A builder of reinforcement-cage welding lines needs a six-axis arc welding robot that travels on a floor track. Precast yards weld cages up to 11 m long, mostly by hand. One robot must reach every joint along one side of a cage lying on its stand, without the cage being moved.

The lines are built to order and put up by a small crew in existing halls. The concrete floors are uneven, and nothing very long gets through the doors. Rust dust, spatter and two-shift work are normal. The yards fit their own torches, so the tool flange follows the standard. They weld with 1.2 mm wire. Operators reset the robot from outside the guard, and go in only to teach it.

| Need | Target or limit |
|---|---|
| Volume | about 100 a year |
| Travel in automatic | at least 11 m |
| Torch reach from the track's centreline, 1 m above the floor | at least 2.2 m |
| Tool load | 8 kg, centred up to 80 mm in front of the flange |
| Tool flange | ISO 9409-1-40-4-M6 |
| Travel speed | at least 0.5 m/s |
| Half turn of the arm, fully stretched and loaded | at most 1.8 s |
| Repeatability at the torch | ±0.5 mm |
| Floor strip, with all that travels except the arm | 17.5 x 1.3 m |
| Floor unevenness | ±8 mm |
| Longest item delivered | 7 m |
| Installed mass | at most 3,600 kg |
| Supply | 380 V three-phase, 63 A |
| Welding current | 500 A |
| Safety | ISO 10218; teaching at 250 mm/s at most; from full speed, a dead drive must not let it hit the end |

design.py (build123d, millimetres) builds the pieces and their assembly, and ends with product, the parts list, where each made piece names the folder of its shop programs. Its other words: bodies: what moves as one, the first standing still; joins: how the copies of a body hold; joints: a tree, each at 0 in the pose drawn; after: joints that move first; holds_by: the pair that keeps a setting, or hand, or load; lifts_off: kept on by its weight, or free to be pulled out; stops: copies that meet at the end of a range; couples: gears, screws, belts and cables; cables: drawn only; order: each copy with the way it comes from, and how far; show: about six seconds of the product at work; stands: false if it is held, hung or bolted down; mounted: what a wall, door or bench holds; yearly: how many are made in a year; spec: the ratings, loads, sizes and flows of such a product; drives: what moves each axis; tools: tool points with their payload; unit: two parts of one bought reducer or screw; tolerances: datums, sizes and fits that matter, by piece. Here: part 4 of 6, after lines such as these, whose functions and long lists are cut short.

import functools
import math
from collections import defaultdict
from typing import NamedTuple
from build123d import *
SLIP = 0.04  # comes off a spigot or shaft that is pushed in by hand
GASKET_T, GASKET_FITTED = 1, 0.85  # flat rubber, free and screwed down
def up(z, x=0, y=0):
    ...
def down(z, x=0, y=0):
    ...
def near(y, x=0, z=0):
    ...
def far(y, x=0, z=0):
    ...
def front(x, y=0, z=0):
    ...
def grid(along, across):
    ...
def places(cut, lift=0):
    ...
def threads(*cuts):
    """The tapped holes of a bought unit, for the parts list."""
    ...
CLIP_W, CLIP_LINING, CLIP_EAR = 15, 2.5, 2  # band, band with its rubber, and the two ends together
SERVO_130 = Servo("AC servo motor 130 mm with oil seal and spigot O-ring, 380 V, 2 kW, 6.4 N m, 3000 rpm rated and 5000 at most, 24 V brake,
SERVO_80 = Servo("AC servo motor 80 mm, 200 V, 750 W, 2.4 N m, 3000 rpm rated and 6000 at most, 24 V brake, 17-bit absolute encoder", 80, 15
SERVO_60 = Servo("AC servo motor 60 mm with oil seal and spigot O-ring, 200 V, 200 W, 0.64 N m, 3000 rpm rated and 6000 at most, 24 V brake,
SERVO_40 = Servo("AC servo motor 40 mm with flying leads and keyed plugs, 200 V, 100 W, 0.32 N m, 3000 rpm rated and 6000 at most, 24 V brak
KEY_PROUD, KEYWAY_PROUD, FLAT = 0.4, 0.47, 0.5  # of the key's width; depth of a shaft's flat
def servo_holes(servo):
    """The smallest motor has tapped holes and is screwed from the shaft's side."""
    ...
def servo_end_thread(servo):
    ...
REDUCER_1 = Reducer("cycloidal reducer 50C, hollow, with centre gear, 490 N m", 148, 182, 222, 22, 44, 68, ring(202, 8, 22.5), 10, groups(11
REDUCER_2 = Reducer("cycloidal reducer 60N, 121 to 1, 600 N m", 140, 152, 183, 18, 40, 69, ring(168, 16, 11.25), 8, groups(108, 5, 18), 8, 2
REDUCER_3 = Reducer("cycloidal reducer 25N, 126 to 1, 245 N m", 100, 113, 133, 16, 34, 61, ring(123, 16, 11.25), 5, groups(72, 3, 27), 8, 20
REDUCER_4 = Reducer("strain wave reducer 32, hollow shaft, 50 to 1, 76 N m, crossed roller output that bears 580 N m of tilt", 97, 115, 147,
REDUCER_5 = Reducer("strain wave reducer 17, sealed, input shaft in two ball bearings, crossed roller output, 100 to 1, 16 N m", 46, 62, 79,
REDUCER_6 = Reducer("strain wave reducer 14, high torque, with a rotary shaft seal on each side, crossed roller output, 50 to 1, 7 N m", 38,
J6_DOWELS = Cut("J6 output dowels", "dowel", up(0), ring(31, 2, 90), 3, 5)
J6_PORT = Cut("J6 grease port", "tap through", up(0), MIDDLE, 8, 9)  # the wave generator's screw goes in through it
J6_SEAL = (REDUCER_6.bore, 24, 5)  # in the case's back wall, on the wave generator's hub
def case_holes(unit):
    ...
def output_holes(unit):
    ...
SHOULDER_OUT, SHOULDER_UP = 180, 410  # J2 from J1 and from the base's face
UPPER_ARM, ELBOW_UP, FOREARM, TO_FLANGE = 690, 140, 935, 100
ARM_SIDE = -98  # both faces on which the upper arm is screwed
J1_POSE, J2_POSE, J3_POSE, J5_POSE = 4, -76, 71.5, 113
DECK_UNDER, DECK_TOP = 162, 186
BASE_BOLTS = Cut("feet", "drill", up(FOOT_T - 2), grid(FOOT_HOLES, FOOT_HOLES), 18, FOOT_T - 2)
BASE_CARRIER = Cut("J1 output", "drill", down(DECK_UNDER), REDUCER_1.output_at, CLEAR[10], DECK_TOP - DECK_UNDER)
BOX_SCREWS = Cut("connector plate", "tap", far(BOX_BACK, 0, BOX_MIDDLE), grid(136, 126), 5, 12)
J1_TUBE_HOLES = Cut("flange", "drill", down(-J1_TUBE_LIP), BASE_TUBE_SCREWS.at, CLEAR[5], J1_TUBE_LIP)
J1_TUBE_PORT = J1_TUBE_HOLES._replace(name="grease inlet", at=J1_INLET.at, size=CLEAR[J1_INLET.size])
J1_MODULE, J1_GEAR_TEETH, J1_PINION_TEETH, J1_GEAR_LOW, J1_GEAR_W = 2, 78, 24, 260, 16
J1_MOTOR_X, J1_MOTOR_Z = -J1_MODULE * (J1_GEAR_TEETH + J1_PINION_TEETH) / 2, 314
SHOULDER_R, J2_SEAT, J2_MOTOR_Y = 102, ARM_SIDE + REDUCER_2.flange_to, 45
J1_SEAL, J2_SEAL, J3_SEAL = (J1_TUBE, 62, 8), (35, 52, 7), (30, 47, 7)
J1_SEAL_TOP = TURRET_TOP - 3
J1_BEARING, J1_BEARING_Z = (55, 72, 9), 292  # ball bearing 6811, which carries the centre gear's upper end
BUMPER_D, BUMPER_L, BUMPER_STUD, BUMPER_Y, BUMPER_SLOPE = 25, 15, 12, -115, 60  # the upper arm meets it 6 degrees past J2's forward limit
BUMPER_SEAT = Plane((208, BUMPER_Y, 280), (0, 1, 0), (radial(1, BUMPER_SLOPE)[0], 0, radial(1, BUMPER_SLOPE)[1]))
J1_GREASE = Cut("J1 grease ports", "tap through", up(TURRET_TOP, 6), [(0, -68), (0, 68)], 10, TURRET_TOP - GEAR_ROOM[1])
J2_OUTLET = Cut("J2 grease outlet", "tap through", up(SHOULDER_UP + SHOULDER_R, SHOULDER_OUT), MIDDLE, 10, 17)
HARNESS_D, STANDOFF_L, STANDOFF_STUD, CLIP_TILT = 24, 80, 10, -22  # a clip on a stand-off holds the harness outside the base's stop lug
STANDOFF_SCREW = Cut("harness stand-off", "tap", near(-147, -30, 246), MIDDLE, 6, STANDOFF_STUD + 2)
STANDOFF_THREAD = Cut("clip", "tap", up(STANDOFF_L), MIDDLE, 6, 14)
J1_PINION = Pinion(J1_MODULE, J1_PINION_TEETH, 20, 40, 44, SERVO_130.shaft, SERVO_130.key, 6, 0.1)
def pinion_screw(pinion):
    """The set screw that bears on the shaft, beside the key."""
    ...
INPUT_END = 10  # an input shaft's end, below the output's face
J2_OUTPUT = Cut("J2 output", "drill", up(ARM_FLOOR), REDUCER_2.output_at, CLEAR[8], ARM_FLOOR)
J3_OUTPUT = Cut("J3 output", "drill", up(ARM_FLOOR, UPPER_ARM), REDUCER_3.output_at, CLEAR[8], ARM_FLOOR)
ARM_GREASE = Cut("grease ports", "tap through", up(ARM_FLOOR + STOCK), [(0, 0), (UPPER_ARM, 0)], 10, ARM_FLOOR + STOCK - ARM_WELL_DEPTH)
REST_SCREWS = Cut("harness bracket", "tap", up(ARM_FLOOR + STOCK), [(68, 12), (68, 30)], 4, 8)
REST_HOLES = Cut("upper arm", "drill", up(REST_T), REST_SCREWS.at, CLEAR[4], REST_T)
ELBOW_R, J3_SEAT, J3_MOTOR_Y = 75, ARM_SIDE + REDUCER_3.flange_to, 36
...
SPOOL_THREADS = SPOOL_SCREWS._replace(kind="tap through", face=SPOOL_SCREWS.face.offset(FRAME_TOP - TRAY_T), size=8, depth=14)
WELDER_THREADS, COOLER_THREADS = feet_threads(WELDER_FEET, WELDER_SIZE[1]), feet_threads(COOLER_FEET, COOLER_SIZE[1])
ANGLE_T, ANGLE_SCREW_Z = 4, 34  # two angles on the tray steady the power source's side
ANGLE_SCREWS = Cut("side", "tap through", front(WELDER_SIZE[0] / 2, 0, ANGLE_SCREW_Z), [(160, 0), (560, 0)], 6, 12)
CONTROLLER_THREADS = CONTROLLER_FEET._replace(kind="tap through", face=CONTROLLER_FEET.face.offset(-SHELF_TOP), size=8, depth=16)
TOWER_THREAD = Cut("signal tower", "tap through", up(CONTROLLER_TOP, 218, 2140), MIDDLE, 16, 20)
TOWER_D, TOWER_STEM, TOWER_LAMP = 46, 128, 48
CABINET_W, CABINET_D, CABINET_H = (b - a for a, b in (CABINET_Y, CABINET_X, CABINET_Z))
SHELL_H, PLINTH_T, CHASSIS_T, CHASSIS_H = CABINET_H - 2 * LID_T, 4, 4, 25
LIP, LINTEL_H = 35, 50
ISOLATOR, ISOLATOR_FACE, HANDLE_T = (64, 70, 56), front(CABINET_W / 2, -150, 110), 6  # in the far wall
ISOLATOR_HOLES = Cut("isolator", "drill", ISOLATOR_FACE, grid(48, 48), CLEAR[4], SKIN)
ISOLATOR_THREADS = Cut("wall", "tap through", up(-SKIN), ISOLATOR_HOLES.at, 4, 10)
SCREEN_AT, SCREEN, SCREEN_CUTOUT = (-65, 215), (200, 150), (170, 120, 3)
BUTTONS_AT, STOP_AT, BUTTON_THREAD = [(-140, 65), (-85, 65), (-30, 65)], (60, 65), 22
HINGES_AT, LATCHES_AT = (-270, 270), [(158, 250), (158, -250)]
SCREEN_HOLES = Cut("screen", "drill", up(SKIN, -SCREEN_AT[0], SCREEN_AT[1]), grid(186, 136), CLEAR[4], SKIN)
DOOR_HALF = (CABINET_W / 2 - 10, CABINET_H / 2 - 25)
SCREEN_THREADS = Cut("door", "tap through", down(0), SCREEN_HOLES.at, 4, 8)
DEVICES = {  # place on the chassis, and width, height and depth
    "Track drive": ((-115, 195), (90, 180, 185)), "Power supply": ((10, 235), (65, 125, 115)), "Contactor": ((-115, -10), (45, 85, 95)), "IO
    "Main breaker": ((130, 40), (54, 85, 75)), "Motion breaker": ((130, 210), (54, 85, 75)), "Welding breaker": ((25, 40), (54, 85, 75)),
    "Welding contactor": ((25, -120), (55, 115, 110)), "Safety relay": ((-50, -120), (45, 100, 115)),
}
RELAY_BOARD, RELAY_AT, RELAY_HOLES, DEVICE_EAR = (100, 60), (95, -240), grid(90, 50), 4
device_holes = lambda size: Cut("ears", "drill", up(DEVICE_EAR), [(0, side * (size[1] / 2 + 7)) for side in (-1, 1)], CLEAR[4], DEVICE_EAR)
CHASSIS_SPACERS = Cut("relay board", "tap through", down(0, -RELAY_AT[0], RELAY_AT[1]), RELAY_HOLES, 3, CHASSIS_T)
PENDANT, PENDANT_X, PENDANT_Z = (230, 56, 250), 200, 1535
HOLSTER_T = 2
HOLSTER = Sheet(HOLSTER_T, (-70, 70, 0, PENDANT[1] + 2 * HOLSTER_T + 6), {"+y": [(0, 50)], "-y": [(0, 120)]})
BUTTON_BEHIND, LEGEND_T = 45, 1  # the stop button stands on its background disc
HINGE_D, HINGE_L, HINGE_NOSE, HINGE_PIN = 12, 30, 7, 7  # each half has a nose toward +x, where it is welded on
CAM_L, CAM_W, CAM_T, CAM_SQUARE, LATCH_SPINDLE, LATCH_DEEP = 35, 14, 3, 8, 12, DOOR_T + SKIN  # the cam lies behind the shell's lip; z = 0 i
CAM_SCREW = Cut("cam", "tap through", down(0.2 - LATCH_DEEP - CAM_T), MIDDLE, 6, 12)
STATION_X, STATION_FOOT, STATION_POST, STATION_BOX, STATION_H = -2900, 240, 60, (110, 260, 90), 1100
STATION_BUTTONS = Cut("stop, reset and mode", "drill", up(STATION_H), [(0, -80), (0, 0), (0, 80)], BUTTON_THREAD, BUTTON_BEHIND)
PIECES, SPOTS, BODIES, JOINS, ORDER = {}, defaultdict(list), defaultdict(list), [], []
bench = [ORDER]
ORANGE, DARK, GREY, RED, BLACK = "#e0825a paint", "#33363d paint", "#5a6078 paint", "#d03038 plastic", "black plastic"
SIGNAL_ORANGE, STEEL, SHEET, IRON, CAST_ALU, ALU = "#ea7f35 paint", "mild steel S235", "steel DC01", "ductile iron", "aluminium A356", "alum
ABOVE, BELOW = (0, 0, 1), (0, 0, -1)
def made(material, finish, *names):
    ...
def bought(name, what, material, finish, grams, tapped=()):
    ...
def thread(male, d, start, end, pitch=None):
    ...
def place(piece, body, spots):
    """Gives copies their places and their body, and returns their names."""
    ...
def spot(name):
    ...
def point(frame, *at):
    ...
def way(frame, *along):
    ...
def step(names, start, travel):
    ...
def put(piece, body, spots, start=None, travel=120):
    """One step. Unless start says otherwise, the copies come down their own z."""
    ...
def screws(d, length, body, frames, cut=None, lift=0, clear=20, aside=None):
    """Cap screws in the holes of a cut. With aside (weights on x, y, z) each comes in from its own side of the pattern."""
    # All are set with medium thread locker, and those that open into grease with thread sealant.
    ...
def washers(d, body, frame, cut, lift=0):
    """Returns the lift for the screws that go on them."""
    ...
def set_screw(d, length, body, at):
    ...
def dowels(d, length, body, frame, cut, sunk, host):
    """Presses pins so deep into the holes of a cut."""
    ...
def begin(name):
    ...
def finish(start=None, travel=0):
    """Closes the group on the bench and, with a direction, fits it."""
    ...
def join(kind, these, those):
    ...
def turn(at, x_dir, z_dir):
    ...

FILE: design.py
def along(x, y, z):
    """A bar that lies along the track, its +y up."""
    return turn((x, y, z), (-1, 0, 0), (0, 1, 0))


def across(y, z):
    return front(TUBE - BED_HALF, y, z).location


def servo(servo, fixed, moving, at, shaft_at=None):
    """Places a motor; its parts go in together."""
    size = servo.frame
    bought(f"Servo {size} case", servo.name, "aluminium", "#1c1d22 paint", 0.78 * servo.grams, threads(servo_holes(servo)) if servo is SERVO_40 else ())
    bought(f"Servo {size} rotor", servo.name, "steel", "bright steel", 0.22 * servo.grams, threads(servo_end_thread(servo)) if servo.end_thread else ())
    names = place(f"Servo {size} case", fixed, at) + place(f"Servo {size} rotor", moving, shaft_at or at)
    for part, where in (("oil seal", down(servo.lip)), ("O-ring", up(0))) * bool(servo.seal):  # sold with the motor; the lip faces the grease
        bought(f"Servo {size} {part}", servo.name, "rubber NBR", "black rubber", 4)
        names += place(f"Servo {size} {part}", fixed, at * where.location)
    return names


def reducer(axis, unit, finish, case, output, drive):
    """Places a reducer's three parts, each given as (body, place)."""
    bought(f"{axis} reducer case", unit.name, "alloy steel", finish, 0.42 * unit.grams)
    share = {5: 0.017, 6: 0.04}.get(int(axis[1]), 0.08)
    bought(f"{axis} reducer output", unit.name, "alloy steel", "bright steel", (0.58 - share) * unit.grams, threads(output_holes(unit), *[J6_PORT] * (unit is REDUCER_6)))
    bought(f"{axis} reducer input", unit.name, "alloy steel", "bright steel", share * unit.grams, threads(J4_INPUT_HOLES) if unit is REDUCER_4 else ())
    names = [place(f"{axis} reducer {part}", *where)[0] for part, where in (("case", case), ("output", output), ("input", drive))]
    for part, where in (("case", case), ("output", output)) * bool(unit.face_ring):  # sold with the unit
        bought(f"{axis} {part} O-ring", unit.name, "rubber NBR", "black rubber", 1.5)
        names += place(f"{axis} {part} O-ring", *where)
    return names


def lip_seal(name, size, body, at, housing, start):
    bought(name, "rotary shaft seal {} x {} x {}, NBR".format(*size), "rubber NBR", "black rubber", size[1] / 2)
    join("press", put(name, body, at, start), housing)


def pinion(name, size, body, at, start):
    """A keyed pinion on its shaft, locked by a set screw."""
    put(name, body, at, start)
    length = 5 if size.screw == 4 else 8
    set_screw(size.screw, length, body, at * pinion_screw(size).face.location * Pos(0, 0, length - (size.hub - size.bore + SLIP / 2) / 2))


def earth(body, at, host, travel=120):
    """Welds on an earth stud, and returns its place."""
    join("weld", put("Earth stud", body, at, travel=travel), host)
    return at


def clip(name, d, body, at):
    bought(name, f"rubber-lined cable clip DIN 3016, {d} x {CLIP_W}", "steel", "black rubber", 0.6 * d)
    put(name, body, at, travel=40)
    screws(6, 12, body, at * Pos(0, 0, CLIP_EAR))


def board(name, body, frame, cut):
    put("Board spacer", body, [frame * at for at in places(cut)])
    put(name, body, frame * cut.face.location * Pos(0, 0, SPACER_H), travel=30)
    screws(3, 6, body, frame, cut, SPACER_H + BOARD_T)


made(STEEL, DARK, "Long beam", "Short beam", "Long deck", "Short deck", "Cross plate", "End plate", "Trough angle", "Foot plate", "Gusset", "Floor plate", "Buffer post")
made(STEEL, "ground steel", "Long rail strip", "Short rail strip", "First rack strip", "Second rack strip", "Third rack strip", "Splice key")
made(STEEL, DARK, "Riser", "Carriage plate", "Drive plate", "Pedestal foot", "Pedestal column", "Pedestal top", "Pedestal rib", "Pump plate", "Connector plate", "Feeder saddle", "Pinion guard")
made(STEEL, DARK, "Skid", "Frame post", "Frame cross", "Frame sill", "Frame rail", "Front brace", "Rear brace", "Cabinet plinth")
made(STEEL, SIGNAL_ORANGE, "Tray", "Shelf")
made(STEEL, ORANGE, "Feeder stay")
made(SHEET, GREY, "Cabinet shell", "Cabinet roof", "Cabinet floor", "Cabinet lintel", "Holster")
made(STEEL, GREY, "Chassis")
made(SHEET, SIGNAL_ORANGE, "Cabinet door")
made("steel C45", "blackened steel", "Jack screw", "Tool flange", "Stub axle", "J4 tube")
made("case-hardening steel 16MnCr5", "bright steel", "J1 pinion", "J4 pinion", "J4 gear")
made(IRON, DARK, "Base")
made(IRON, ORANGE, "Turret")
made(CAST_ALU, ORANGE, "Upper arm", "Elbow", "Wrist housing", "Wrist body")
made(ALU, ORANGE, "J4 flange", "Forearm hub", "Forearm tube", "Wrist cover", "Wrist cap")
made(ALU, "aluminium", "Torch bracket", "Torch clamp", "J1 tube")
made("phenolic laminate", BLACK, "Insulator", "Feeder plate")
made("rubber NBR", "black rubber", "Wrist gasket", "Tube gasket")
made("FR4", "green", "Battery board", "Relay board")
made(STEEL, DARK, "Switch cam", "Channel", "Anchor channel", "Glide bar", "Bearer", "Tow plate")
made("galvanised steel DX51D", "zinc steel", "Motor shield", "Harness bracket")
made(STEEL, DARK, "Sleeve tray", "Source angle")
PIECES["Jack screw"]["threads"] = thread(True, JACK_D, 0, JACK_THREAD)
PIECES["Foot plate"]["threads"] = threads(*FOOT_PLATE[2])
PIECES["Carriage plate"]["threads"] = threads(SENSOR_THREADS)
PIECES["Nut M16"] = {"bought": "ISO4032 M16"}
PIECES["Locking nut"] = {"bought": "ISO7040 M6"}
bought("Earth stud", "earth stud M6 x 16, weld-on, with nut, toothed washer and ring lug", "steel", "zinc steel", 8)
bought("Lock nut", "thin hexagon nut M30 x 1.5", "steel", "zinc steel", 110, thread(False, JACK_D, 0, 15))
bought("Board spacer", "hexagon spacer M3 x 10, male-female, brass", "brass", "brass", 1.8, threads(SPACER_THREAD) + thread(True, 3, 0, -SPACER_STUD))
bought("Buffer", "polyurethane buffer 30 x 45 with M10 stud", "rubber", "#d8b040 plastic", 55, thread(True, 10, 0, -BUFFER_STUD))
GUIDE, RACK_SET = "long ball guide block, size 30, 47.3 kN", "rack set, module 2, hardened: racks 24 x 24 x 1005, one of 377, and a pinion of 30 teeth"
for name, length in RAILS.items():
    bought(name, f"profile rail, size 30, {length} long, ends ground for butting", "bearing steel", "ground steel", 4.47 * length)
bought("Guide block", GUIDE, "bearing steel", "ground steel", 1080, threads(BLOCK_THREADS, *CAP_THREADS))
bought("Block cap", GUIDE, "PA6", RED, 40)
bought("Rack", RACK_SET, "steel C45", "blackened steel", 4050)
bought("Short rack", RACK_SET, "steel C45", "blackened steel", 1520)
bought("Fitted bolt", "fitted bolt DIN 609 M16 x 70, shank 17 k6", "steel", "blackened steel", 150, thread(True, 16, -FITTED_SHANK, -FITTED_L))
bought("Chain anchor", "end bracket with strain relief, for an energy chain 50 x 120", "PA6-GF30", BLACK, 330, threads(ANCHOR_THREADS))
bought("Track pinion", RACK_SET, "alloy steel", "bright steel", 720, threads(pinion_screw(TRACK_PINION)))

# ---------------------------------------------------------------- bed sections: welded, stress-relieved, straightened to 2 and machined, then levelled on their jack screws
FEET = [[Pos(side * BED_HALF, start + y, 0) * Rot(0, 0, 90 - 90 * side) for y in foot_places(length) for side in (1, -1)] for start, length in zip(STARTS, SECTIONS)]
FLOOR_PLATES = put("Floor plate", "bed", [foot * Pos(JACK_OUT, 0, 0) for feet in FEET for foot in feet])
BED_MIDDLE, STRIP_Z = BED_UNDER + BED_H / 2, BED_TOP + (STRIP_T + STRIP_STOCK) / 2
for k, (start, length, feet) in enumerate(zip(STARTS, SECTIONS, FEET)):
    size = "Long" if length == SECTIONS[0] else "Short"
    begin(f"bed section {k + 1}")
    beams = put(f"{size} beam", "bed", [along(side * (BED_HALF - BEAM_W / 2), start + END_T, BED_MIDDLE) for side in (1, -1)], ABOVE, 300)
    crosses = put("Cross plate", "bed", [near(start + min(max(y, 300), length - 300) + CROSS_T / 2, 0, BED_TOP - DECK_T - CROSS_H) for y in foot_places(length)], ABOVE, 300)
    top = put(f"{size} deck", "bed", Pos(0, start, BED_TOP - DECK_T))
    ends = put("End plate", "bed", near(start + END_T, 0, BED_MIDDLE)) + put("End plate", "bed", far(start + length - END_T, 0, BED_MIDDLE))
    for y in range(0, length, SECTIONS[2]):
        name = "Long rail strip" if y + SECTIONS[2] <= length else "Short rail strip"
        for seat, under in zip(put(name, "bed", [along(side * RAIL_X, start + y, STRIP_Z) for side in (1, -1)], ABOVE), beams):
            join("weld", [seat], [under])
    for name, y in [(name, y) for name, (_, starts) in RACK_STRIPS.items() for y in starts if start <= y < start + length]:
        join("weld", put(name, "bed", along(RACK_X + RACK_SIZE / 2, y, STRIP_Z), ABOVE), top)
    if size == "Long":
        left, right = TROUGH_X - TROUGH_W / 2, TROUGH_X + TROUGH_W / 2
        join("weld", put("Trough angle", "bed", [near(start + length - TROUGH_FROM, left, BED_TOP), along(right, start + TROUGH_FROM, BED_TOP)], ABOVE), top)
    for x, y in CAMS:
        if start < y < start + length:
            join("weld", put("Switch cam", "bed", along(x, y, BED_TOP + CAM_BAR.h / 2), ABOVE), top)
    soles = put("Foot plate", "bed", [foot * Pos(0, 0, FOOT_UNDER) for foot in feet], BELOW)
    gussets = put("Gusset", "bed", [foot * near(y, 0, FOOT_UNDER + FOOT_PLATE_T).location for foot in feet for y in (FOOT_L / 2 - 2, GUSSET_T + 2 - FOOT_L / 2)], ABOVE, 220)
    join("weld", beams, crosses + top + ends)  # MAG fillets throughout
    join("weld", top, ends)
    for side in (0, 1):
        join("weld", [beams[side]], [*soles[side::2], *gussets[2 * side :: 4], *gussets[2 * side + 1 :: 4]])
    for j, sole in enumerate(soles):
        join("weld", [sole], gussets[2 * j : 2 * j + 2])
    for y in range(max(start, CHANNEL_FROM), min(start + length, CHANNEL_FROM + CHANNEL_COUNT * CHANNEL_L), CHANNEL_L):
        bearers = put("Bearer", "bed", [near(y + at + BEARER_T / 2) for at in BEARER_AT], (-1, 0, 0))
        at, anchored = Pos(CHAIN_X, y, CHANNEL_UNDER), y < CHAIN_FIXED < y + CHANNEL_L
        channel = put("Anchor channel" if anchored else "Channel", "bed", at, travel=150)
        join("weld", bearers, beams[1:] + channel)
        for run in range(max(y, GLIDE_FROM), y + CHANNEL_L, GLIDE_BAR.length):
            bars = [along(CHAIN_X + side * (CHANNEL_HALF - CHANNEL_T - GLIDE_BAR.w / 2), run, CHANNEL_FLOOR + CHAIN_H / 2) for side in (1, -1)]
            join("weld", put("Glide bar", "bed", bars, ABOVE), channel)
        if anchored:
            put("Chain anchor", "bed", Pos(CHAIN_X, CHAIN_FIXED, CHANNEL_FLOOR))
            screws(6, 16, "bed", at, ANCHOR_HOLES)
    if start + length == TRACK_L:
        BED_EARTH = earth("bed", spot(bearers[1]) * down(0, -440, 70).location, bearers[1:])
    put("Lock nut", "bed", [foot * Pos(JACK_OUT, 0, FOOT_UNDER + FOOT_PLATE_T) for foot in feet], travel=220)
    put("Jack screw", "bed", [foot * Pos(JACK_OUT, 0, FLOOR_T) for foot in feet], travel=260)
    bench.pop()
    bench[-1].append({"put": [f"@bed section {k + 1}"], "path": [[0, 20, 0], [0, 0, 400]]})
    if start + length < TRACK_L:
        key_at = turn((-KEY_L / 2, start + length, BED_MIDDLE), (0, 0, -1), (1, 0, 0))
        put("Splice key", "bed", key_at, (0, 1, 0))
        screws(4, 10, "bed", key_at, KEY_HOLES)
JACK_TOPS = [foot * Pos(JACK_OUT, 0, FLOOR_T + JACK_L) for feet in FEET for foot in feet]
PIECES["Washer M16"] = {"bought": "ISO7089 M16"}
put("Washer M16", "bed", JACK_TOPS, travel=30)
screws(16, 110, "bed", [at * Pos(0, 0, WASHERS[16][2]) for at in JACK_TOPS])


def through_window(names, out):
    """Bolts and nuts inside the bed come down through the deck's windows."""
    for name in names:
        side = math.copysign(1, spot(name).position.X)
        bench[-1].append({"put": [name], "path": [[0, out, 0], [-side * 30, 0, 0], [0, 0, 300]]})


PIECES["Screw M16x70"] = {"bought": "ISO4762 M16x70"}
for start in STARTS[1:]:
    for name, holes in (("Fitted bolt", END_FITTED), ("Screw M16x70", END_HOLES)):
        through_window(place(name, "bed", [near(start - END_T, 0, BED_MIDDLE).location * Pos(*at) for at in holes.at]), -120)
        through_window(place("Nut M16", "bed", [far(start + END_T, 0, BED_MIDDLE).location * Pos(*at) for at in holes.at]), 80)
for side, run in RAIL_RUNS.items():
    for k, name in enumerate(run):
        at = Pos(side * RAIL_X, sum(RAILS[before] for before in run[:k]), RAIL_Z)
        put(name, "bed", at)
        screws(8, 25, "bed", at, rail_screws(RAILS[name]))
for k in range(RACK_COUNT + 1):
    name, count = ("Rack", RACK_TEETH) if k < RACK_COUNT else ("Short rack", SHORT_RACK_TEETH)
    at = Pos(RACK_X, RACK_FROM + k * RACK_L, RAIL_Z)
    put(name, "bed", at)
    screws(6, 25, "bed", at, rack_screws(count))
for x, y in BLOCKS[2::-1] + BLOCKS[:2:-1]:
    at = Pos(x, y, RAIL_Z)
    begin(f"guide block at {x}, {y}")
    step(place("Guide block", "carriage", at) + place("Block cap", "carriage", [at, at * Rot(0, 0, 180)]), ABOVE, 60)
    for end in CAP_THREADS:
        screws(3, 20, "carriage", at, end, BLOCK_CAP)
    finish((0, -1, 0), y + 200)
BUFFERS = []
for at in (Pos(-SPLICE_X, -POST_T / 2, POST_UNDER), Pos(-SPLICE_X, TRACK_L + POST_T / 2, POST_UNDER) * Rot(0, 0, 180)):
    put("Buffer post", "bed", at, way(at, 0, -1, 0))
    BUFFERS += put("Buffer", "bed", at * BUFFER_POST.cuts[1].face.location)
    screws(16, 100, "bed", at, POST_HOLES._replace(face=near(-POST_T / 2), at=[(x, -z) for x, z in POST_HOLES.at]))
    through_window(place("Nut M16", "bed", [at * hole for hole in places(POST_HOLES, END_T)]), way(at, 0, 80, 0)[1])
STATION = "operator's station on a floor stand, 24 V: emergency stop (2 NC), reset button, key switch for automatic and teach (two channels), terminals for the gates"
STATION_AT = Pos(STATION_X, GATE_Y, 0)
STATION_PARTS = {"Station stop": RED, "Station reset": "#3060c0 plastic", "Mode switch": BLACK}
bought("Station", STATION, "steel", "#e0c030 paint", 9000)
STATION_STAND = place("Station", "bed", STATION_AT)
for name, colour in STATION_PARTS.items():
    bought(name, STATION, "PC", colour, 60)
step(STATION_STAND + [place(name, "bed", STATION_AT * at)[0] for name, at in zip(STATION_PARTS, places(STATION_BUTTONS))], ABOVE, 100)

# ---------------------------------------------------------------- carriage with its drive
put("Riser", "carriage", [Pos(x, y, RAIL_Z + BLOCK_H) for x, y in BLOCKS])
DECK, DRIVE = Pos(0, 0, CARRIAGE_UNDER), Pos(DRIVE_X, DRIVE_Y, CARRIAGE_UNDER + SEAT_DEPTH)
GEARBOX = "right-angle planetary gearbox 100, 10 to 1, 160 N m"
bought("Gearbox case", GEARBOX, "steel", "#1c1d22 paint", 6000, threads(GEARBOX_FEET, GEARBOX_THREADS))
bought("Gearbox output", GEARBOX, "alloy steel", "bright steel", 2500)
bought("Gearbox input", GEARBOX, "alloy steel", "bright steel", 500)
bought("Reference switch", "inductive proximity switch M12 x 1, 24 V, 8 mm range", "brass", "chrome", 40, thread(True, SENSOR_D, 0, SENSOR_L - 8))
bought("Overtravel switch", "inductive safety switch M12 x 1, 24 V, two monitored outputs, 4 mm range", "stainless steel", "bright steel", 45, thread(True, SENSOR_D, 0, SENSOR_L - 8))
INPUT_AT = DRIVE * GEARBOX_INPUT.location * Rot(0, 0, 180)
begin("carriage")
deck_plate = put("Carriage plate", "carriage", DECK)
CARRIAGE_EARTH = earth("carriage", Pos(-70, 1730, CARRIAGE_TOP), deck_plate)
dowels(10, 30, "carriage", DECK, PEDESTAL_DOWELS, 20, deck_plate)
put("Drive plate", "carriage", DRIVE * Pos(0, 0, -DRIVE_T), BELOW)
screws(10, 40, "carriage", DECK, DRIVE_SLOTS, washers(10, "carriage", DECK, DRIVE_SLOTS))  # the slots set the backlash
step(place("Gearbox case", "carriage", DRIVE) + place("Gearbox output", "track pinion", DRIVE) + place("Gearbox input", "track rotor", INPUT_AT), ABOVE, 150)
pinion("Track pinion", TRACK_PINION, "track pinion", Pos(DRIVE_X, DRIVE_Y, RAIL_Z + 1), BELOW)
put("Pinion guard", "carriage", DRIVE * down(-DRIVE_T).location)
screws(8, 35, "carriage", DRIVE * Pos(0, 0, -DRIVE_T), GEARBOX_HOLES, GUARD_T)
TRACK_MOTOR_AT = INPUT_AT * down(GEARBOX_L).location
TRACK_SERVO = step(servo(SERVO_130, "carriage", "track rotor", TRACK_MOTOR_AT), (0, -1, 0), 120)
screws(8, 25, "carriage", TRACK_MOTOR_AT, servo_holes(SERVO_130))
PIECES["Switch nut"] = {"bought": "ISO4035 M12x1"}
for name, x in (("Reference switch", REFERENCE_X), ("Overtravel switch", LIMIT_X)):
    put(name, "carriage", Pos(x, SENSOR_Y, SENSOR_Z))
    put("Switch nut", "carriage", Pos(x, SENSOR_Y, CARRIAGE_TOP))
finish(ABOVE, 200)
screws(8, 70, "carriage", DECK, BLOCK_HOLES)

PEDESTAL = Pos(0, ROBOT_Y, CARRIAGE_TOP - SEAT_DEPTH)
COLUMN_AT, TOP_AT = PEDESTAL * Pos(0, 0, FLANGE_T), PEDESTAL * Pos(0, 0, PEDESTAL_H - FLANGE_T)
begin("pedestal")
sole, column = put("Pedestal foot", "carriage", PEDESTAL), put("Pedestal column", "carriage", COLUMN_AT)
ribs = put("Pedestal rib", "carriage", [COLUMN_AT * Pos(x, y) for x, y in grid(COLUMN[0] + RIB.w, 2 * RIB_Y)], travel=320)
top = put("Pedestal top", "carriage", TOP_AT)
join("weld", sole + top, column + ribs)
join("weld", column, ribs)
dowels(10, 30, "carriage", TOP_AT, PEDESTAL_TOP[2][2], 20, top)
finish(ABOVE, 400)
screws(16, 40, "carriage", PEDESTAL, PEDESTAL_HOLES, aside=(1, 1, 0))
bought("Oil distributor", "volumetric oil distributors, five and two outlets, on one bar", "aluminium", "aluminium", 380)
OIL_AT, PUMP_AT = COLUMN_AT * OIL_SCREWS.face.location, TOP_AT * PUMP_SCREWS.face.location * Rot(0, 0, 180)
put("Oil distributor", "carriage", OIL_AT)
screws(6, 25, "carriage", COLUMN_AT, OIL_SCREWS, OIL_T)
PUMP = "electric oil pump 24 V 20 W with 0.6 l tank"
bought("Oil pump", PUMP, "aluminium", "#9a9da3 paint", 1500, threads(PUMP_THREADS))
bought("Oil tank", PUMP, "HDPE", "#e4e4d8 plastic", 600)

# ---------------------------------------------------------------- equipment rack, loaded on the bench
begin("equipment rack")
EDGE, LOW, HIGH = BED_HALF - TUBE / 2, FRAME_UNDER + TUBE / 2, FRAME_TOP - TUBE / 2
POSTS_Y = (FRAME_FRONT + TUBE / 2, FRAME_REAR - TUBE / 2)
skids = put("Skid", "carriage", [Pos(SKID_X, 0, CARRIAGE_TOP), Pos(-SKID_X, 0, FRAME_UNDER) * Rot(0, 180, 0)])
posts = put("Frame post", "carriage", [Pos(side * EDGE, y, FRAME_UNDER) for side in (1, -1) for y in POSTS_Y])
sills = put("Frame sill", "carriage", [along(side * EDGE, FRAME_FRONT + TUBE, LOW) for side in (1, -1)], ABOVE, 700)
lower = put("Frame cross", "carriage", [across(y, LOW) for y in POSTS_Y], ABOVE, 700)
tray = put("Tray", "carriage", Pos(0, 0, TRAY_Z), travel=700)
join("weld", tray, sills + lower)
join("weld", put("Source angle", "carriage", [Pos(WELDER_X + WELDER_SIZE[0] / 2, WELDER_Y + y, TRAY_Z + TRAY_T) for y, _ in ANGLE_SCREWS.at]), tray)
braces = put("Front brace", "carriage", [Pos(side * BRACE_X, FRONT_BRACE_Y, FRAME_UNDER) * Rot(FRONT_SLOPE - 90, 0, 0) * Rot(0, 0, 90) for side in (1, -1)], ABOVE)
stays = put("Rear brace", "carriage", [Pos(side * EDGE, FRAME_REAR, REAR_BRACE_Z) * Rot(REAR_SLOPE - 90, 0, 0) * Rot(0, 0, 90) for side in (1, -1)], (0, 1, 0))
rails = put("Frame rail", "carriage", [along(side * EDGE, FRAME_FRONT, HIGH) for side in (1, -1)], ABOVE)
upper = put("Frame cross", "carriage", [across(y, HIGH) for y in (*POSTS_Y, SHELF_END - TUBE / 2)], ABOVE)
join("weld", put("Shelf", "carriage", Pos(0, 0, FRAME_TOP)), rails)
join("weld", rails, upper)
for side in (0, 1):
    first, second = posts[2 * side : 2 * side + 2]
    join("weld", [first], [skids[side], sills[side], rails[side], lower[0]])
    join("weld", [second], [stays[side], sills[side], rails[side], lower[1]])
    join("weld", [braces[side]], [skids[side], upper[0]])
    join("weld", [stays[side]], [rails[side]])
TOW_AT = Pos(0, 0, FRAME_UNDER - TOW_T)
join("weld", put("Tow plate", "carriage", TOW_AT, BELOW), [sills[1], posts[3]])
join("weld", put("Sleeve tray", "carriage", Pos(0, 0, SLEEVE_TRAY_Z), (-1, 0, 0)), [skids[1], posts[2]])
put("Chain anchor", "carriage", Pos(CHAIN_X, CHAIN_TOWED, FRAME_UNDER))
screws(6, 25, "carriage", TOW_AT, TOW_HOLES)
bought("Tube plug", "ribbed plug for square tube 50 x 50 x 3", "LDPE", BLACK, 18)
for facing, y in ((near, FRAME_FRONT), (far, SHELF_END)):
    for plug, rail in zip(put("Tube plug", "carriage", [facing(y, side * EDGE, HIGH) for side in (1, -1)]), rails):
        join("press", [plug], [rail])

CONTROLLER = "robot controller 380 V 4 kVA: main switch, 200 V transformer, motion computer, two 380 V and four 200 V servo drives, brake outputs, two-channel inputs for stop and teach mode, safety-rated limits on J3's angle"
bought("Controller", CONTROLLER, "steel", GREY, 88000, threads(CONTROLLER_THREADS, TOWER_THREAD))
CONTROLLER_PARTS = {"Controller fascia": ("steel", "#e59a70 paint", 3000), "Controller handle": ("PA6", BLACK, 100), "Main switch plate": ("PC", "#e0c030 plastic", 60), "Main switch knob": ("PC", RED, 60)}
for name, data in CONTROLLER_PARTS.items():
    bought(name, CONTROLLER, *data)
step([place(name, "carriage", Location())[0] for name in ("Controller", *CONTROLLER_PARTS)], ABOVE, 200)
screws(8, 16, "carriage", Pos(0, 0, FRAME_TOP), CONTROLLER_FEET, clear=60, aside=(2, 0, 0))
TOWER, TOWER_AT = "signal tower 24 V, green, amber and red", TOWER_THREAD.face.location
bought("Tower stem", TOWER, "PC", "#d8dce0 plastic", 160, thread(True, 16, 0, -16))
LAMPS = {"Green lamp": "#20c090 plastic", "Amber lamp": "#f0d020 plastic", "Red lamp": "#f05060 plastic"}
for name, colour in LAMPS.items():
    bought(name, TOWER, "PC", colour, 50)
step(place("Tower stem", "carriage", TOWER_AT) + [place(name, "carriage", TOWER_AT * Pos(0, 0, TOWER_STEM + k * TOWER_LAMP))[0] for k, name in enumerate(LAMPS)], ABOVE, 60)

begin("cabinet")
MID_X, MID_Y, MID_Z = CABINET_MID
SHELL_AT = front(CABINET_X[0], MID_Y, MID_Z).location

DOOR_AT, CHASSIS_AT = (SHELL_AT * Pos(0, 0, z) * Rot(0, 180, 0) for z in (CABINET_D + DOOR_T, SKIN + CHASSIS_H))
OUTSIDE, INSIDE = DOOR_AT * Rot(0, 180, 0), CHASSIS_AT * Rot(0, 180, 0)
shell = put("Cabinet shell", "carriage", SHELL_AT)
chassis = put("Chassis", "carriage", CHASSIS_AT, (1, 0, 0), 400)
join("weld", chassis, shell)
CHASSIS_EARTH = earth("carriage", INSIDE * Pos(120, -298), chassis, 400)
lintels = [put("Cabinet lintel", "carriage", SHELL_AT * Pos(0, y, CABINET_D - SKIN))[0] for y in (-SHELL_H / 2, SHELL_H / 2 - LINTEL_H)]
floor, roof = put("Cabinet floor", "carriage", Pos(MID_X, MID_Y, CABINET_Z[0]), BELOW), put("Cabinet roof", "carriage", Pos(MID_X, MID_Y, CABINET_Z[1] - LID_T))
join("weld", shell, lintels + floor + roof)
join("weld", lintels[:1], floor)
join("weld", lintels[1:], roof)
plinth = put("Cabinet plinth", "carriage", Pos(MID_X, MID_Y, SHELF_TOP), BELOW)
join("weld", floor, plinth)
bought("Grommet", "rubber edge grommet for a 100 x 100 opening", "rubber EPDM", "black rubber", 16)
bought("Entry plate", "membrane cable entry plate for a 100 x 100 opening, dust-tight", "rubber EPDM", "black rubber", 100)
for name, host, z, out in (("Entry plate", floor, CABINET_Z[0] + LID_T, [400, 0, 0]), ("Grommet", plinth, SHELF_TOP + PLINTH_T, [0, 400, 0])):
    grommet = place(name, "carriage", Pos(MID_X, MID_Y, z))
    bench[-1].append({"put": grommet, "path": [[0, 0, 65], out]})
    join("press", grommet, host)
holster = put("Holster", "carriage", Pos(PENDANT_X - 10, CABINET_Y[1], PENDANT_Z - HOLSTER_T), (0, 1, 0))
join("weld", shell, holster)
DEVICE_NAMES = {
    "Track drive": ("servo drive 380 V, 2 kW, 6 A rated, 18 A peak, two-channel safe torque off, backup cell for the encoder", "#2c2f36 plastic", 2600), "Power supply": ("power supply 380 V to 24 V, 10 A", "aluminium", 900),
    "Contactor": ("contactor, three poles, 25 A, mirror contact, coil 24 V", "#8a8d92 plastic", 500), "IO module": ("fieldbus module 24 V, eight inputs and four outputs of 2 A", "#8a8d92 plastic", 250),
    "Welding contactor": ("contactor, three poles, 50 A, mirror contact, coil 24 V", "#8a8d92 plastic", 1000),
    "Safety relay": ("configurable safety relay 24 V, PL d: eight two-channel inputs, monitored reset, contactor feedback, ten safe outputs, each instant or delayed", "#e0c030 plastic", 400),
} | {f"{use} breaker": (f"circuit breaker, three poles, {amps} A", "#dcdcd8 plastic", 350) for use, amps in (("Main", 63), ("Motion", 16), ("Welding", 40))}
for name, (at, size) in DEVICES.items():
    bought(name, DEVICE_NAMES[name][0], "PC", *DEVICE_NAMES[name][1:])
    put(name, "carriage", INSIDE * Pos(*at), travel=400)
    screws(4, 8, "carriage", INSIDE * Pos(*at), device_holes(size))
board("Relay board", "carriage", INSIDE, CHASSIS_SPACERS._replace(face=up(0, *RELAY_AT)))
ISOLATOR_AT = SHELL_AT * ISOLATOR_FACE.location
bought("Isolator", "load-break switch, three poles, 63 A, wall mounting", "PC", "#8a8d92 plastic", 260, threads(ISOLATOR_THREADS))
bought("Isolator handle", "emergency-off rotary handle, takes a padlock", "PC", RED, 70)
bench[-1].append({"put": place("Isolator", "carriage", ISOLATOR_AT), "path": [[0, -60, 0], [400, 0, 0]]})
put("Isolator handle", "carriage", ISOLATOR_AT)
screws(4, 16, "carriage", SHELL_AT, ISOLATOR_HOLES, HANDLE_T)
begin("door")
door = put("Cabinet door", "door", DOOR_AT)
DOOR_EARTH = earth("door", DOOR_AT * Pos(150, -220, SKIN), door)
bought("Touch screen", "touch screen panel 7 inch, 24 V", "PC", "#555c66 plastic", 700, threads(SCREEN_THREADS))
put("Touch screen", "door", OUTSIDE * Pos(*SCREEN_AT))
screws(4, 8, "door", DOOR_AT, SCREEN_HOLES)
bought("Push button", "push button 22 mm, 1 NO, 24 V", "PC", "#d8d8d4 plastic", 35, thread(True, BUTTON_THREAD, 0, -14, 1.5))
bought("Stop button", "emergency stop 22 mm with 40 mm head, 2 NC, 24 V", "PC", RED, 60, thread(True, BUTTON_THREAD, 0, -14, 1.5))
bought("Button nut", "panel nut M22 x 1.5", "PA6", BLACK, 3, thread(False, BUTTON_THREAD, 0, 5, 1.5))
put("Push button", "door", [OUTSIDE * Pos(*at) for at in BUTTONS_AT])
bought("Stop collar", "background disc 60 mm for a 22 mm emergency stop", "PC", "#e0c030 plastic", 3)
put("Stop collar", "door", OUTSIDE * Pos(*STOP_AT))
put("Stop button", "door", OUTSIDE * Pos(*STOP_AT, LEGEND_T))
put("Button nut", "door", [DOOR_AT * Pos(-x, y, SKIN) for x, y in (*BUTTONS_AT, STOP_AT)])
LATCH, LATCHES = "quarter-turn cabinet latch M22, with an O-ring that holds it where it is turned", {}
bought("Latch housing", LATCH, "zinc", "chrome", 40, thread(True, BUTTON_THREAD, 0, -LATCH_DEEP, 1.5))
bought("Latch insert", LATCH, "zinc", "chrome", 16, threads(CAM_SCREW))
bought("Latch cam", "cam 35 for a quarter-turn latch", "steel", "zinc steel", 12)
for name, (x, y) in zip(("upper latch", "lower latch"), LATCHES_AT):
    at = OUTSIDE * Pos(x, y)
    parts = step(place("Latch insert", name, at) + place("Latch housing", "door", at), (1, 0, 0), 60)
    put("Button nut", "door", DOOR_AT * Pos(-x, y, SKIN))
    LATCHES[name] = parts + put("Latch cam", name, at, (-1, 0, 0), 30)
    screws(6, 10, name, at, CAM_SCREW, 0.2)
bench.pop()
bench[-1].append({"put": ["@door"], "path": [[0, -10, 0], [120, 0, 0]]})
HINGE, HINGE_X, HINGE_Y = "lift-off barrel hinge 12 x 60, weld-on", CABINET_X[1] + HINGE_NOSE, MID_Y - DOOR_HALF[0] - HINGE_NOSE
bought("Hinge pin", HINGE, "steel", GREY, 33)
bought("Hinge socket", HINGE, "steel", SIGNAL_ORANGE, 21)
for z in HINGES_AT:  # the halves are welded on before painting, and the finished door is hung on the pins
    at = Pos(HINGE_X, HINGE_Y, MID_Z + z)
    pin, socket = step(place("Hinge pin", "carriage", at * Rot(0, 0, 180)) + place("Hinge socket", "door", at * Rot(0, 0, 90)), (1, 0, 0), 60)
    join("weld", [pin], shell)
    join("weld", [socket], door)
bought("Door seal", "hollow door seal 16 x 22, self-adhesive band from the roll", "rubber EPDM", "black rubber", 210)
bench[-1].append({"put": place("Door seal", "door", DOOR_AT), "in_place": "wound"})  # run round the rim of the open door, after welding and painting
join("glue", ["Door seal-1"], door)
finish(ABOVE, 200)
screws(6, 16, "carriage", Pos(0, 0, FRAME_TOP), CABINET_FEET)
for nut in place("Locking nut", "carriage", [Pos(0, 0, SHELF_TOP + PLINTH_T) * Pos(at.position) for at in places(CABINET_FEET)]):
    bench[-1].append({"put": [nut], "path": [[0, 0, 45], [0, 450, 0]]})
bought("Pendant", "teach pendant with three-position enabling switch and stop button", "ABS", BLACK, 1300)
PENDANT_AT = Pos(PENDANT_X, CABINET_Y[1] + HOLSTER.base[3] / 2, PENDANT_Z) * Rot(0, 0, 180)
join("rests", put("Pendant", "carriage", PENDANT_AT, travel=200), holster)

WELDER, COOLER = "MIG/MAG power source 380 V, 500 A", "water cooler for a welding torch, 380 V 0.3 kW, 1.5 kW of cooling"
WELDER_AT, COOLER_AT = (Pos(x, WELDER_Y, TRAY_Z + TRAY_T) for x in (WELDER_X, COOLER_X))
bought("Power source", WELDER, "steel", "#4a4850 paint", 46000, threads(WELDER_THREADS, ANGLE_SCREWS))
bought("Power source roof", WELDER, "ABS", RED, 1500)
bought("Power source bumper", WELDER, "ABS", RED, 200)
bought("Power source panel", WELDER, "PC", "#8c9294 plastic", 300)
bought("Cooler", COOLER, "steel", "#25262b paint", 17000, threads(COOLER_THREADS))
bought("Cooler frame", COOLER, "ABS", RED, 300)
for at, what, feet in ((WELDER_AT, WELDER, WELDER_FEET), (COOLER_AT, COOLER, COOLER_FEET)):
    bench[-1].append({"put": [place(name, "carriage", at)[0] for name in PIECES if PIECES[name].get("bought") == what], "path": [[0, 0, 30], [0, 1500, 0]]})
    screws(8, 16, "carriage", Pos(0, 0, TRAY_Z), feet)
screws(6, 12, "carriage", WELDER_AT, ANGLE_SCREWS, ANGLE_T)
SPOOL = "insulated wire spool holder with friction brake and cover, and 15 kg of 1.2 mm wire on a plastic spool"
bought("Spool holder", SPOOL, "PA6-GF30", BLACK, 900, threads(SPOOL_THREADS))
bought("Spool cover", SPOOL, "PP", BLACK, 520)
bought("Wire spool", SPOOL, "steel", "copper", 15800)
step([place(name, "carriage", Location())[0] for name in ("Spool holder", "Spool cover", "Wire spool")], BELOW, 400)
screws(8, 16, "carriage", Pos(0, 0, FRAME_TOP), SPOOL_SCREWS)
finish(ABOVE, 800)
screws(10, 35, "carriage", DECK, SKID_SCREWS, SKID_T)
SLEEVE_CLIP_AT = DECK * SLEEVE_CLIP_SCREW.face.location * Rot(0, 0, 180)
clip("Sleeve clip", WELD_SLEEVE_D, "carriage", SLEEVE_CLIP_AT)

# ---------------------------------------------------------------- the arm, from the base out
F0 = Pos(0, ROBOT_Y, ROBOT_Z)
F1 = F0 * Rot(0, 0, J1_POSE)
F2 = F1 * Pos(SHOULDER_OUT, 0, SHOULDER_UP) * Rot(0, J2_POSE, 0)
F3 = F2 * Pos(0, 0, UPPER_ARM) * Rot(0, J3_POSE, 0)
F4 = F3 * front(0, 0, ELBOW_UP).location  # z along J4
FW = F3 * Pos(FOREARM, 0, ELBOW_UP)
F5 = FW * Rot(0, J5_POSE, 0)
F6 = F5 * front(0).location  # z along J6
ARM = F2 * turn((0, ARM_SIDE, 0), (0, 0, 1), (0, -1, 0))
NEAR, FAR = way(F1, 0, -1, 0), way(F1, 0, 1, 0)
FORWARD, BACKWARD = way(F3, 1, 0, 0), way(F3, -1, 0, 0)


def on_axis_drive(axis, unit, motor, seal, motor_y, fixed, housing, frame, output_at, moving, spin):
    """J2 and J3: seal, reducer, and the motor on the axis, its input shaft drawn up by a centre screw."""
    at = frame * near(ARM_SIDE).location
    lip_seal(f"{axis} seal", seal, fixed, frame * far(motor_y - motor.lip - 0.5 - seal[2]).location, housing, FAR)  # its lip faces the grease
    shaft_at = at * Rot(0, 0, spin)
    step(reducer(axis, unit, ORANGE, (fixed, at), (moving, output_at), (f"{axis} rotor", shaft_at)), NEAR, 200)
    screws(unit.case_screw, {8: 35, 5: 30}[unit.case_screw], fixed, at, case_holes(unit))
    motor_at = shaft_at * Pos(0, 0, ARM_SIDE - motor_y)
    names = step(servo(motor, fixed, f"{axis} rotor", motor_at), FAR, 120)
    screws(motor.screw, {8: 25, 6: 20}[motor.screw], fixed, motor_at, servo_holes(motor))
    screws(motor.end_thread, {6: 90, 5: 100}[motor.end_thread], f"{axis} rotor", at * Pos(0, 0, -INPUT_END))
    return names, motor_at


begin("arm")
put("Base", "carriage", F0)
begin("turret")
turret = put("Turret", "turret", F1)
J1_AT = F1 * down(DECK_TOP).location
begin("J1 reducer")
step(reducer("J1", REDUCER_1, "grey steel", ("turret", J1_AT), ("carriage", F0 * down(DECK_TOP).location), ("J1 gear", J1_AT)), BELOW, 200)
for name, grams in (("J1 bearing outer ring", 48), ("J1 bearing inner ring", 35)):
    bought(name, "ball bearing 6811, 55 x 72 x 9", "bearing steel", "ground steel", grams)
J1_BEARING_AT = F1 * Pos(0, 0, J1_BEARING_Z)
rings = step(place("J1 bearing outer ring", "turret", J1_BEARING_AT) + place("J1 bearing inner ring", "J1 gear", J1_BEARING_AT), ABOVE, 30)
join("press", rings[1:], ["J1 reducer input-1"])
finish(BELOW, 200)
screws(10, 35, "turret", J1_AT, case_holes(REDUCER_1))
lip_seal("J1 seal", J1_SEAL, "turret", F1 * Pos(0, 0, J1_SEAL_TOP - J1_SEAL[2]), turret, ABOVE)
bought("Bumper", "polyurethane buffer 25 x 15 with M8 stud", "rubber", ORANGE, 18, thread(True, 8, 0, -BUMPER_STUD))
put("Bumper", "turret", F1 * BUMPER_SEAT.location, travel=40)
finish(ABOVE, 200)
screws(10, 40, "carriage", F0, BASE_CARRIER)
J1_TUBE_AT = F0 * Pos(0, 0, DECK_UNDER - GASKET_FITTED)
put("Tube gasket", "carriage", J1_TUBE_AT, BELOW, 200)
put("J1 tube", "carriage", J1_TUBE_AT, BELOW, 360)
screws(5, 16, "carriage", J1_TUBE_AT, J1_TUBE_HOLES)
screws(6, 16, "carriage", J1_TUBE_AT, J1_TUBE_PORT)  # plug of the grease inlet
J1_MOTOR_AT = F1 * Pos(J1_MOTOR_X, 0, J1_MOTOR_Z) * Rot(0, 0, 90) * down(0).location
begin("J1 drive")
J1_SHAFT_AT = F1 * Pos(J1_MOTOR_X, 0, J1_MOTOR_Z) * Rot(0, 0, 180 / J1_PINION_TEETH) * down(0).location
J1_SERVO = step(servo(SERVO_130, "turret", "J1 rotor", J1_MOTOR_AT, J1_SHAFT_AT), ABOVE, 100)
pinion("J1 pinion", J1_PINION, "J1 rotor", J1_SHAFT_AT * down(SERVO_130.reach).location, BELOW)
finish(ABOVE, 250)
screws(8, 25, "turret", J1_MOTOR_AT, servo_holes(SERVO_130))
set_screw(10, 10, "turret", [F1 * at for at in places(J1_GREASE, -3) + places(J2_OUTLET, -1)])
J2_SERVO, J2_MOTOR_AT = on_axis_drive("J2", REDUCER_2, SERVO_130, J2_SEAL, J2_MOTOR_Y, "turret", turret, F1 * Pos(SHOULDER_OUT, 0, SHOULDER_UP), ARM, "upper arm", 90)
put("Upper arm", "upper arm", ARM)
screws(8, 35, "upper arm", ARM, J2_OUTPUT, washers(8, "upper arm", ARM, J2_OUTPUT))  # class 12.9; washers of 300 HV spread the preload on the aluminium, at J3 too
REST_AT = ARM * REST_SCREWS.face.location
put("Harness bracket", "upper arm", REST_AT)
screws(4, 8, "upper arm", REST_AT, REST_HOLES)
bought("Stand-off", "hexagon spacer M6 x 80, male-female, steel", "steel", "zinc steel", 52, threads(STANDOFF_THREAD) + thread(True, 6, 0, -STANDOFF_STUD))
HARNESS_CLIP_AT = F1 * STANDOFF_SCREW.face.location * Pos(0, 0, STANDOFF_L) * Rot(0, 0, CLIP_TILT)
put("Stand-off", "turret", F1 * STANDOFF_SCREW.face.location)
clip("Harness clip", HARNESS_D, "turret", HARNESS_CLIP_AT)

begin("elbow")
elbow = put("Elbow", "elbow", F3)
J3_SERVO, J3_MOTOR_AT = on_axis_drive("J3", REDUCER_3, SERVO_80, J3_SEAL, J3_MOTOR_Y, "elbow", elbow, F3, ARM * Pos(UPPER_ARM, 0, 0), "upper arm", 180)
for port, sunk in ((J3_OUTLET, 1), *((port, 0.3) for port in J4_GREASE)):
    set_screw(8, 8, "elbow", F3 * places(port, -sunk)[0])
join("glue", put("J4 tube", "elbow", F4 * Pos(0, 0, J4_MOTOR_X)), elbow)  # retaining compound, which seals it too
J4_AT = F4 * Pos(0, 0, J4_OUT)
begin("J4 reducer")
step(reducer("J4", REDUCER_4, ORANGE, ("elbow", J4_AT), ("forearm", J4_AT), ("J4 gear", J4_AT)), FORWARD, 100)
J4_GEAR_AT = J4_AT * Pos(0, 0, -J4_INPUT_END - J4_GEAR_T)
put("J4 gear", "J4 gear", J4_GEAR_AT, BACKWARD)
screws(3, 16, "J4 gear", J4_GEAR_AT, J4_GEAR_HOLES)
finish(FORWARD, 150)
screws(5, 25, "elbow", J4_AT, case_holes(REDUCER_4))
J4_MOTOR_AT = F4 * Pos(J4_MOTOR_Y, 0, J4_MOTOR_X) * Rot(0, 0, 90)
J4_SHAFT_AT = J4_MOTOR_AT * Rot(0, 0, 180 / J4_PINION_TEETH)
begin("J4 drive")
J4_SERVO = step(servo(SERVO_60, "elbow", "J4 rotor", J4_MOTOR_AT, J4_SHAFT_AT), BACKWARD, 100)
pinion("J4 pinion", J4_PINION, "J4 rotor", J4_SHAFT_AT * down(SERVO_60.reach + 1).location, FORWARD)
finish(BACKWARD, 200)
screws(5, 16, "elbow", J4_MOTOR_AT, servo_holes(SERVO_60))
SHIELD_AT = F3 * SHIELD_SCREWS.face.location
put("Motor shield", "elbow", SHIELD_AT)
screws(4, 8, "elbow", SHIELD_AT, SHIELD_HOLES)
finish(FAR, 200)
screws(8, 35, "upper arm", ARM, J3_OUTPUT, washers(8, "upper arm", ARM, J3_OUTPUT))

screws(10, 12, "upper arm", ARM, ARM_GREASE)  # plugs of the grease inlets
flange = put("J4 flange", "forearm", F4)
screws(5, 20, "forearm", F4, J4_FLANGE_HOLES)
lip_seal("J4 seal", J4_SEAL, "forearm", F4 * Pos(0, 0, J4_SEAL_Z), flange, FORWARD)

begin("forearm")
housing = put("Wrist housing", "forearm", FW)
J5_MOTOR_AT = FW * turn((J5_MOTOR_X, J5_MOTOR_Y, 0), (-1, 0, 0), (0, 1, 0))
J5_SERVO = step(servo(SERVO_40, "forearm", "J5 rotor", J5_MOTOR_AT), NEAR, 150)
screws(4, 12, "forearm", FW, J5_MOTOR_SLOTS)
wrist = put("Wrist body", "wrist", F5, FORWARD, 150)
J5_AT = FW * near(J5_OUT).location
step(reducer("J5", REDUCER_5, "grey steel", ("forearm", J5_AT), ("wrist", F5 * near(J5_OUT).location), ("J5 pulley", J5_AT)), FAR, 80)
screws(3, 16, "forearm", J5_AT, case_holes(REDUCER_5))
screws(3, 12, "wrist", F5, J5_OUTPUT)
J6_MOTOR_AT = F5 * turn((J6_MOTOR, 0, 0), (0, -1, 0), (1, 0, 0))
J6_SERVO = step(servo(SERVO_40, "wrist", "J6 rotor", J6_MOTOR_AT), way(F5, -1, 0, 0), 160)  # its leads go out through the bearing's seat
screws(4, 10, "wrist", F5, J6_MOTOR_HOLES)
for name in ("Bearing outer ring", "Bearing inner ring"):
    PIECES[name] = {"bought": "BEARING 6805"}
BEARING_AT = FW * far(-BODY_HALF).location
rings = step(place("Bearing outer ring", "wrist", BEARING_AT) + place("Bearing inner ring", "forearm", BEARING_AT), NEAR, 60)
STUB_AT = FW * far(-CHEEK_FLOOR).location
join("press", rings[:1], wrist)
stub = put("Stub axle", "forearm", STUB_AT, NEAR)
screws(3, 10, "forearm", STUB_AT, STUB_HOLES)
bought("Cable bush", "nylon snap bush 18 x 15, flanged", "PA6", BLACK, 2)
join("snap", put("Cable bush", "forearm", STUB_AT, NEAR), stub)
bought("Wrist connector", "connector block with six keyed sockets, 3 mm pitch, each contact in its own chamber, 600 V 5 A", "PA6", BLACK, 14)
put("Wrist connector", "forearm", FW * LINK_SCREWS.face.location)
screws(3, 10, "forearm", FW, LINK_SCREWS, LINK_EAR)
bought("Pulley", "timing pulley HTD 3M, 24 teeth, for a 6 mm belt, bore 8", "aluminium", "aluminium", 9, threads(PULLEY_SCREW))
bought("Belt", "timing belt HTD 3M, 342 long, 6 wide", "rubber", "black rubber", 5)
PIECES["Belt"]["flexible"] = True
PULLEYS = []
for body, x, facing in (("J5 rotor", J5_MOTOR_X, -1), ("J5 pulley", 0, 1)):
    at = FW * turn((x, BELT_Y, 0), (facing, 0, 0), (0, 1, 0))
    begin(body + " hub")
    PULLEYS += put("Pulley", body, at)
    set_screw(3, 4, body, at * PULLEY_SCREW.face.location * Pos(0, 0, -FLAT - SLIP / 4))
    finish(FAR, 40)
bench[-1].append({"put": place("Belt", "forearm", FW * far(BELT_Y).location), "in_place": "wound"})
J6_AT = F6 * Pos(0, 0, J6_OUT)
bought("J6 input seal", REDUCER_6.name, "rubber NBR", "black rubber", 2)
seal = place("J6 input seal", "wrist", J6_AT * down(J6_SEAL[2] - REDUCER_6.length).location)  # sold in the unit; its lip faces the grease
step(reducer("J6", REDUCER_6, ORANGE, ("wrist", J6_AT), ("flange", J6_AT), ("J6 rotor", J6_AT * Rot(0, 0, 180))) + seal, way(F5, 1, 0, 0), 60)
screws(3, 25, "wrist", J6_AT, case_holes(REDUCER_6))
screws(3, 12, "J6 rotor", J6_AT, J6_CENTRE)
set_screw(8, 8, "flange", J6_AT * places(J6_PORT, -0.5)[0])
dowels(3, 10, "flange", J6_AT, J6_DOWELS, J6_DOWELS.depth, ["J6 reducer output-1"])
flange = put("Tool flange", "flange", F6)
screws(3, 10, "flange", F6, FLANGE_HOLES)  # class 12.9
dowels(6, 16, "flange", F6, FLANGE_DOWEL, 10, flange)
CAP_AT = F5 * CAP_SCREWS.face.location
put("Wrist cap", "wrist", CAP_AT)
screws(3, 20, "wrist", CAP_AT, CAP_HOLES)
for side in (FW * near(-CHEEK_OUT).location, FW * far(CHEEK_OUT).location):
    put("Wrist gasket", "forearm", side)
    put("Wrist cover", "forearm", side * Pos(0, 0, GASKET_FITTED))
    screws(3, 16, "forearm", side * Pos(0, 0, GASKET_FITTED), COVER_HOLES)
put("Forearm tube", "forearm", F4, BACKWARD)
screws(5, 35, "forearm", F4, TUBE_HOLES)
put("Forearm hub", "forearm", F4, BACKWARD)
screws(5, 25, "forearm", F4, HUB_TUBE_HOLES)
finish(FORWARD, 150)
screws(6, 30, "forearm", F4, HUB_HOLES, aside=(2, 2, 2))

PANEL_AT = F0 * BOX_SCREWS.face.location
begin("connector panel")
put("Connector plate", "carriage", PANEL_AT)
for name, d, at, rating, grams in (("Socket", SOCKET_THREAD, SOCKET_AT, "28 poles, 60 V, 3 A", 180), ("Power socket", POWER_THREAD, POWER_AT, "28 poles, 630 V, 20 A", 260)):
    bought(name, f"keyed circular socket M{d} with its plug, {rating}", "zinc", "grey steel", grams, thread(True, d, 0, -16))
    bought(f"{name} nut", f"panel nut M{d} x 1.5", "brass", "chrome", 16, thread(False, d, 0, 5))
    put(name, "carriage", PANEL_AT * Pos(*at, PANEL_T))
    put(f"{name} nut", "carriage", PANEL_AT * down(0, *at).location)
board("Battery board", "carriage", PANEL_AT, PANEL_SPACERS)
finish((0, 1, 0), 100)
screws(5, 12, "carriage", PANEL_AT, PANEL_HOLES)
finish(ABOVE, 300)
screws(16, 40, "carriage", F0, BASE_BOLTS, aside=(1, 1, 0))
begin("oil pump")
put("Pump plate", "carriage", PUMP_AT)
step(place("Oil pump", "carriage", PUMP_AT) + place("Oil tank", "carriage", PUMP_AT), (0, 1, 0), 60)
screws(6, 16, "carriage", PUMP_AT, PUMP_FEET)
bench.pop()
bench[-1].append({"put": ["@oil pump"], "path": [[0, 20, 0], [500, 0, 0]]})
screws(6, 16, "carriage", PUMP_AT, PUMP_PLATE_HOLES, aside=(20, 0, 0))

# ---------------------------------------------------------------- feeder and torch
SADDLE_AT, STAY_AT, PLATE_AT = (F3 * Pos(0, 0, z) for z in (PAD_TOP, LEDGE, SHELF_Z))
put("Feeder saddle", "elbow", SADDLE_AT)
screws(6, 12, "elbow", SADDLE_AT, SADDLE_HOLES)
put("Feeder stay", "elbow", STAY_AT)
screws(6, 12, "elbow", STAY_AT, STAY_HOLES)
put("Feeder plate", "elbow", PLATE_AT)
screws(6, 25, "elbow", PLATE_AT, FEEDER_PLATE_HOLES, washers(6, "elbow", PLATE_AT, FEEDER_PLATE_HOLES))
put("Locking nut", "elbow", [PLATE_AT * down(-STAY_T, *at).location for at in FEEDER_PLATE_HOLES.at], travel=20)
FEEDER, TORCH_PLUG = "robot MIG feeder with gas valve, four rolls, 24 V 100 W", "Euro torch connector with spring guard"
euro = lambda male: [{"male": male, "d": EURO, "pitch": 2, "from": [PLUG_FROM, 0, HOSE_Z], "to": [PLUG_FROM + 16, 0, HOSE_Z]}]
FEEDER_PARTS = {"Feeder": ("steel", "#8b8fa0 paint", 6300, threads(FEEDER_THREADS)), "Feeder front": ("ABS", "#3c4054 plastic", 700, euro(True)), "Feeder lid": ("ABS", RED, 200)}
for name, data in FEEDER_PARTS.items():
    bought(name, FEEDER, *data)
step([place(name, "elbow", F3)[0] for name in FEEDER_PARTS], way(F3, 0, 0, 1), 100)
screws(6, 20, "elbow", PLATE_AT, FEEDER_FEET, washers(6, "elbow", PLATE_AT, FEEDER_FEET))
bought("Hose plug", TORCH_PLUG, "PA6", BLACK, 300, euro(False))
bought("Hose guard", TORCH_PLUG, "steel", "bright steel", 200)
step(place("Hose plug", "elbow", F3) + place("Hose guard", "elbow", F3), FORWARD, 60)
bought("Collision mount", "torch collision mount with 24 V cut-out switch", "aluminium", "bright steel", 600, threads(MOUNT_SCREWS))
mount = put("Collision mount", "flange", F6)
screws(6, 20, "flange", F6, MOUNT_HOLES, clear=70)
dowels(4, 10, "flange", F6, MOUNT_DOWELS, MOUNT_DOWELS.depth, mount)
put("Insulator", "flange", F6)
begin("torch bracket")
clamp = put("Torch bracket", "flange", F5, way(F5, 1, 0, 0))
for holes in (BRACKET_DOWELS, TORCH_DOWEL):
    dowels(4, 10, "flange", F5, holes, holes.depth, clamp)
finish(way(F5, 1, 0, 0), 120)
bought("Screw sleeve", "glass-epoxy insulating sleeve for M5, 28 long, with a 15 mm collar", "FR4", BLACK, 1.2)
bought("Wide washer", "large washer ISO 7093 M5", "steel", "zinc steel", 1.5)
for name, lift in (("Screw sleeve", 0), ("Wide washer", SLEEVE_COLLAR)):
    put(name, "flange", [F5 * at for at in places(BRACKET_HOLES, lift)], travel=40)
screws(5, 45, "flange", F5, BRACKET_HOLES, SLEEVE_COLLAR + WIDE_WASHER[2])
TORCH = "water-cooled robot MIG torch 500 A, 42 degree neck, with a hole for the locating pin"
bought("Torch", TORCH, "copper", BLACK, 850)
bought("Nozzle", TORCH, "copper", "bright steel", 90)
torch = step(place("Torch", "flange", F5) + place("Nozzle", "flange", F5 * NOZZLE.location), way(F5, 0, 0, 1), 60)
join("clamp", torch[:1], clamp + put("Torch clamp", "flange", F5, way(F5, 0, 0, 1)))
screws(5, 30, "flange", F5, CLAMP_HOLES)

# ================================================================ cables and hoses
def on(body, frame, *points):
    """Points of a cable on one body. A point of six numbers gives the cable's direction too."""
    return [(body, point(frame, *p[:3]), way(frame, *p[3:]) if p[3:] else None) for p in points]


def cable(d, look, *runs):
    stations = [station for run in runs for station in run]
    at = [Vector(station[1]) for station in stations]
    legs = [(b - a).normalized() for a, b in zip(at, at[1:])]
    ways = [Vector(given) if given else a + b for (_, _, given), a, b in zip(stations, legs[:1] + legs, legs + legs[-1:])]
    return {"d": d, "finish": look, "through": [[body, p, [round(v, 4) for v in w.normalized()]] for (body, p, _), w in zip(stations, ways)]}
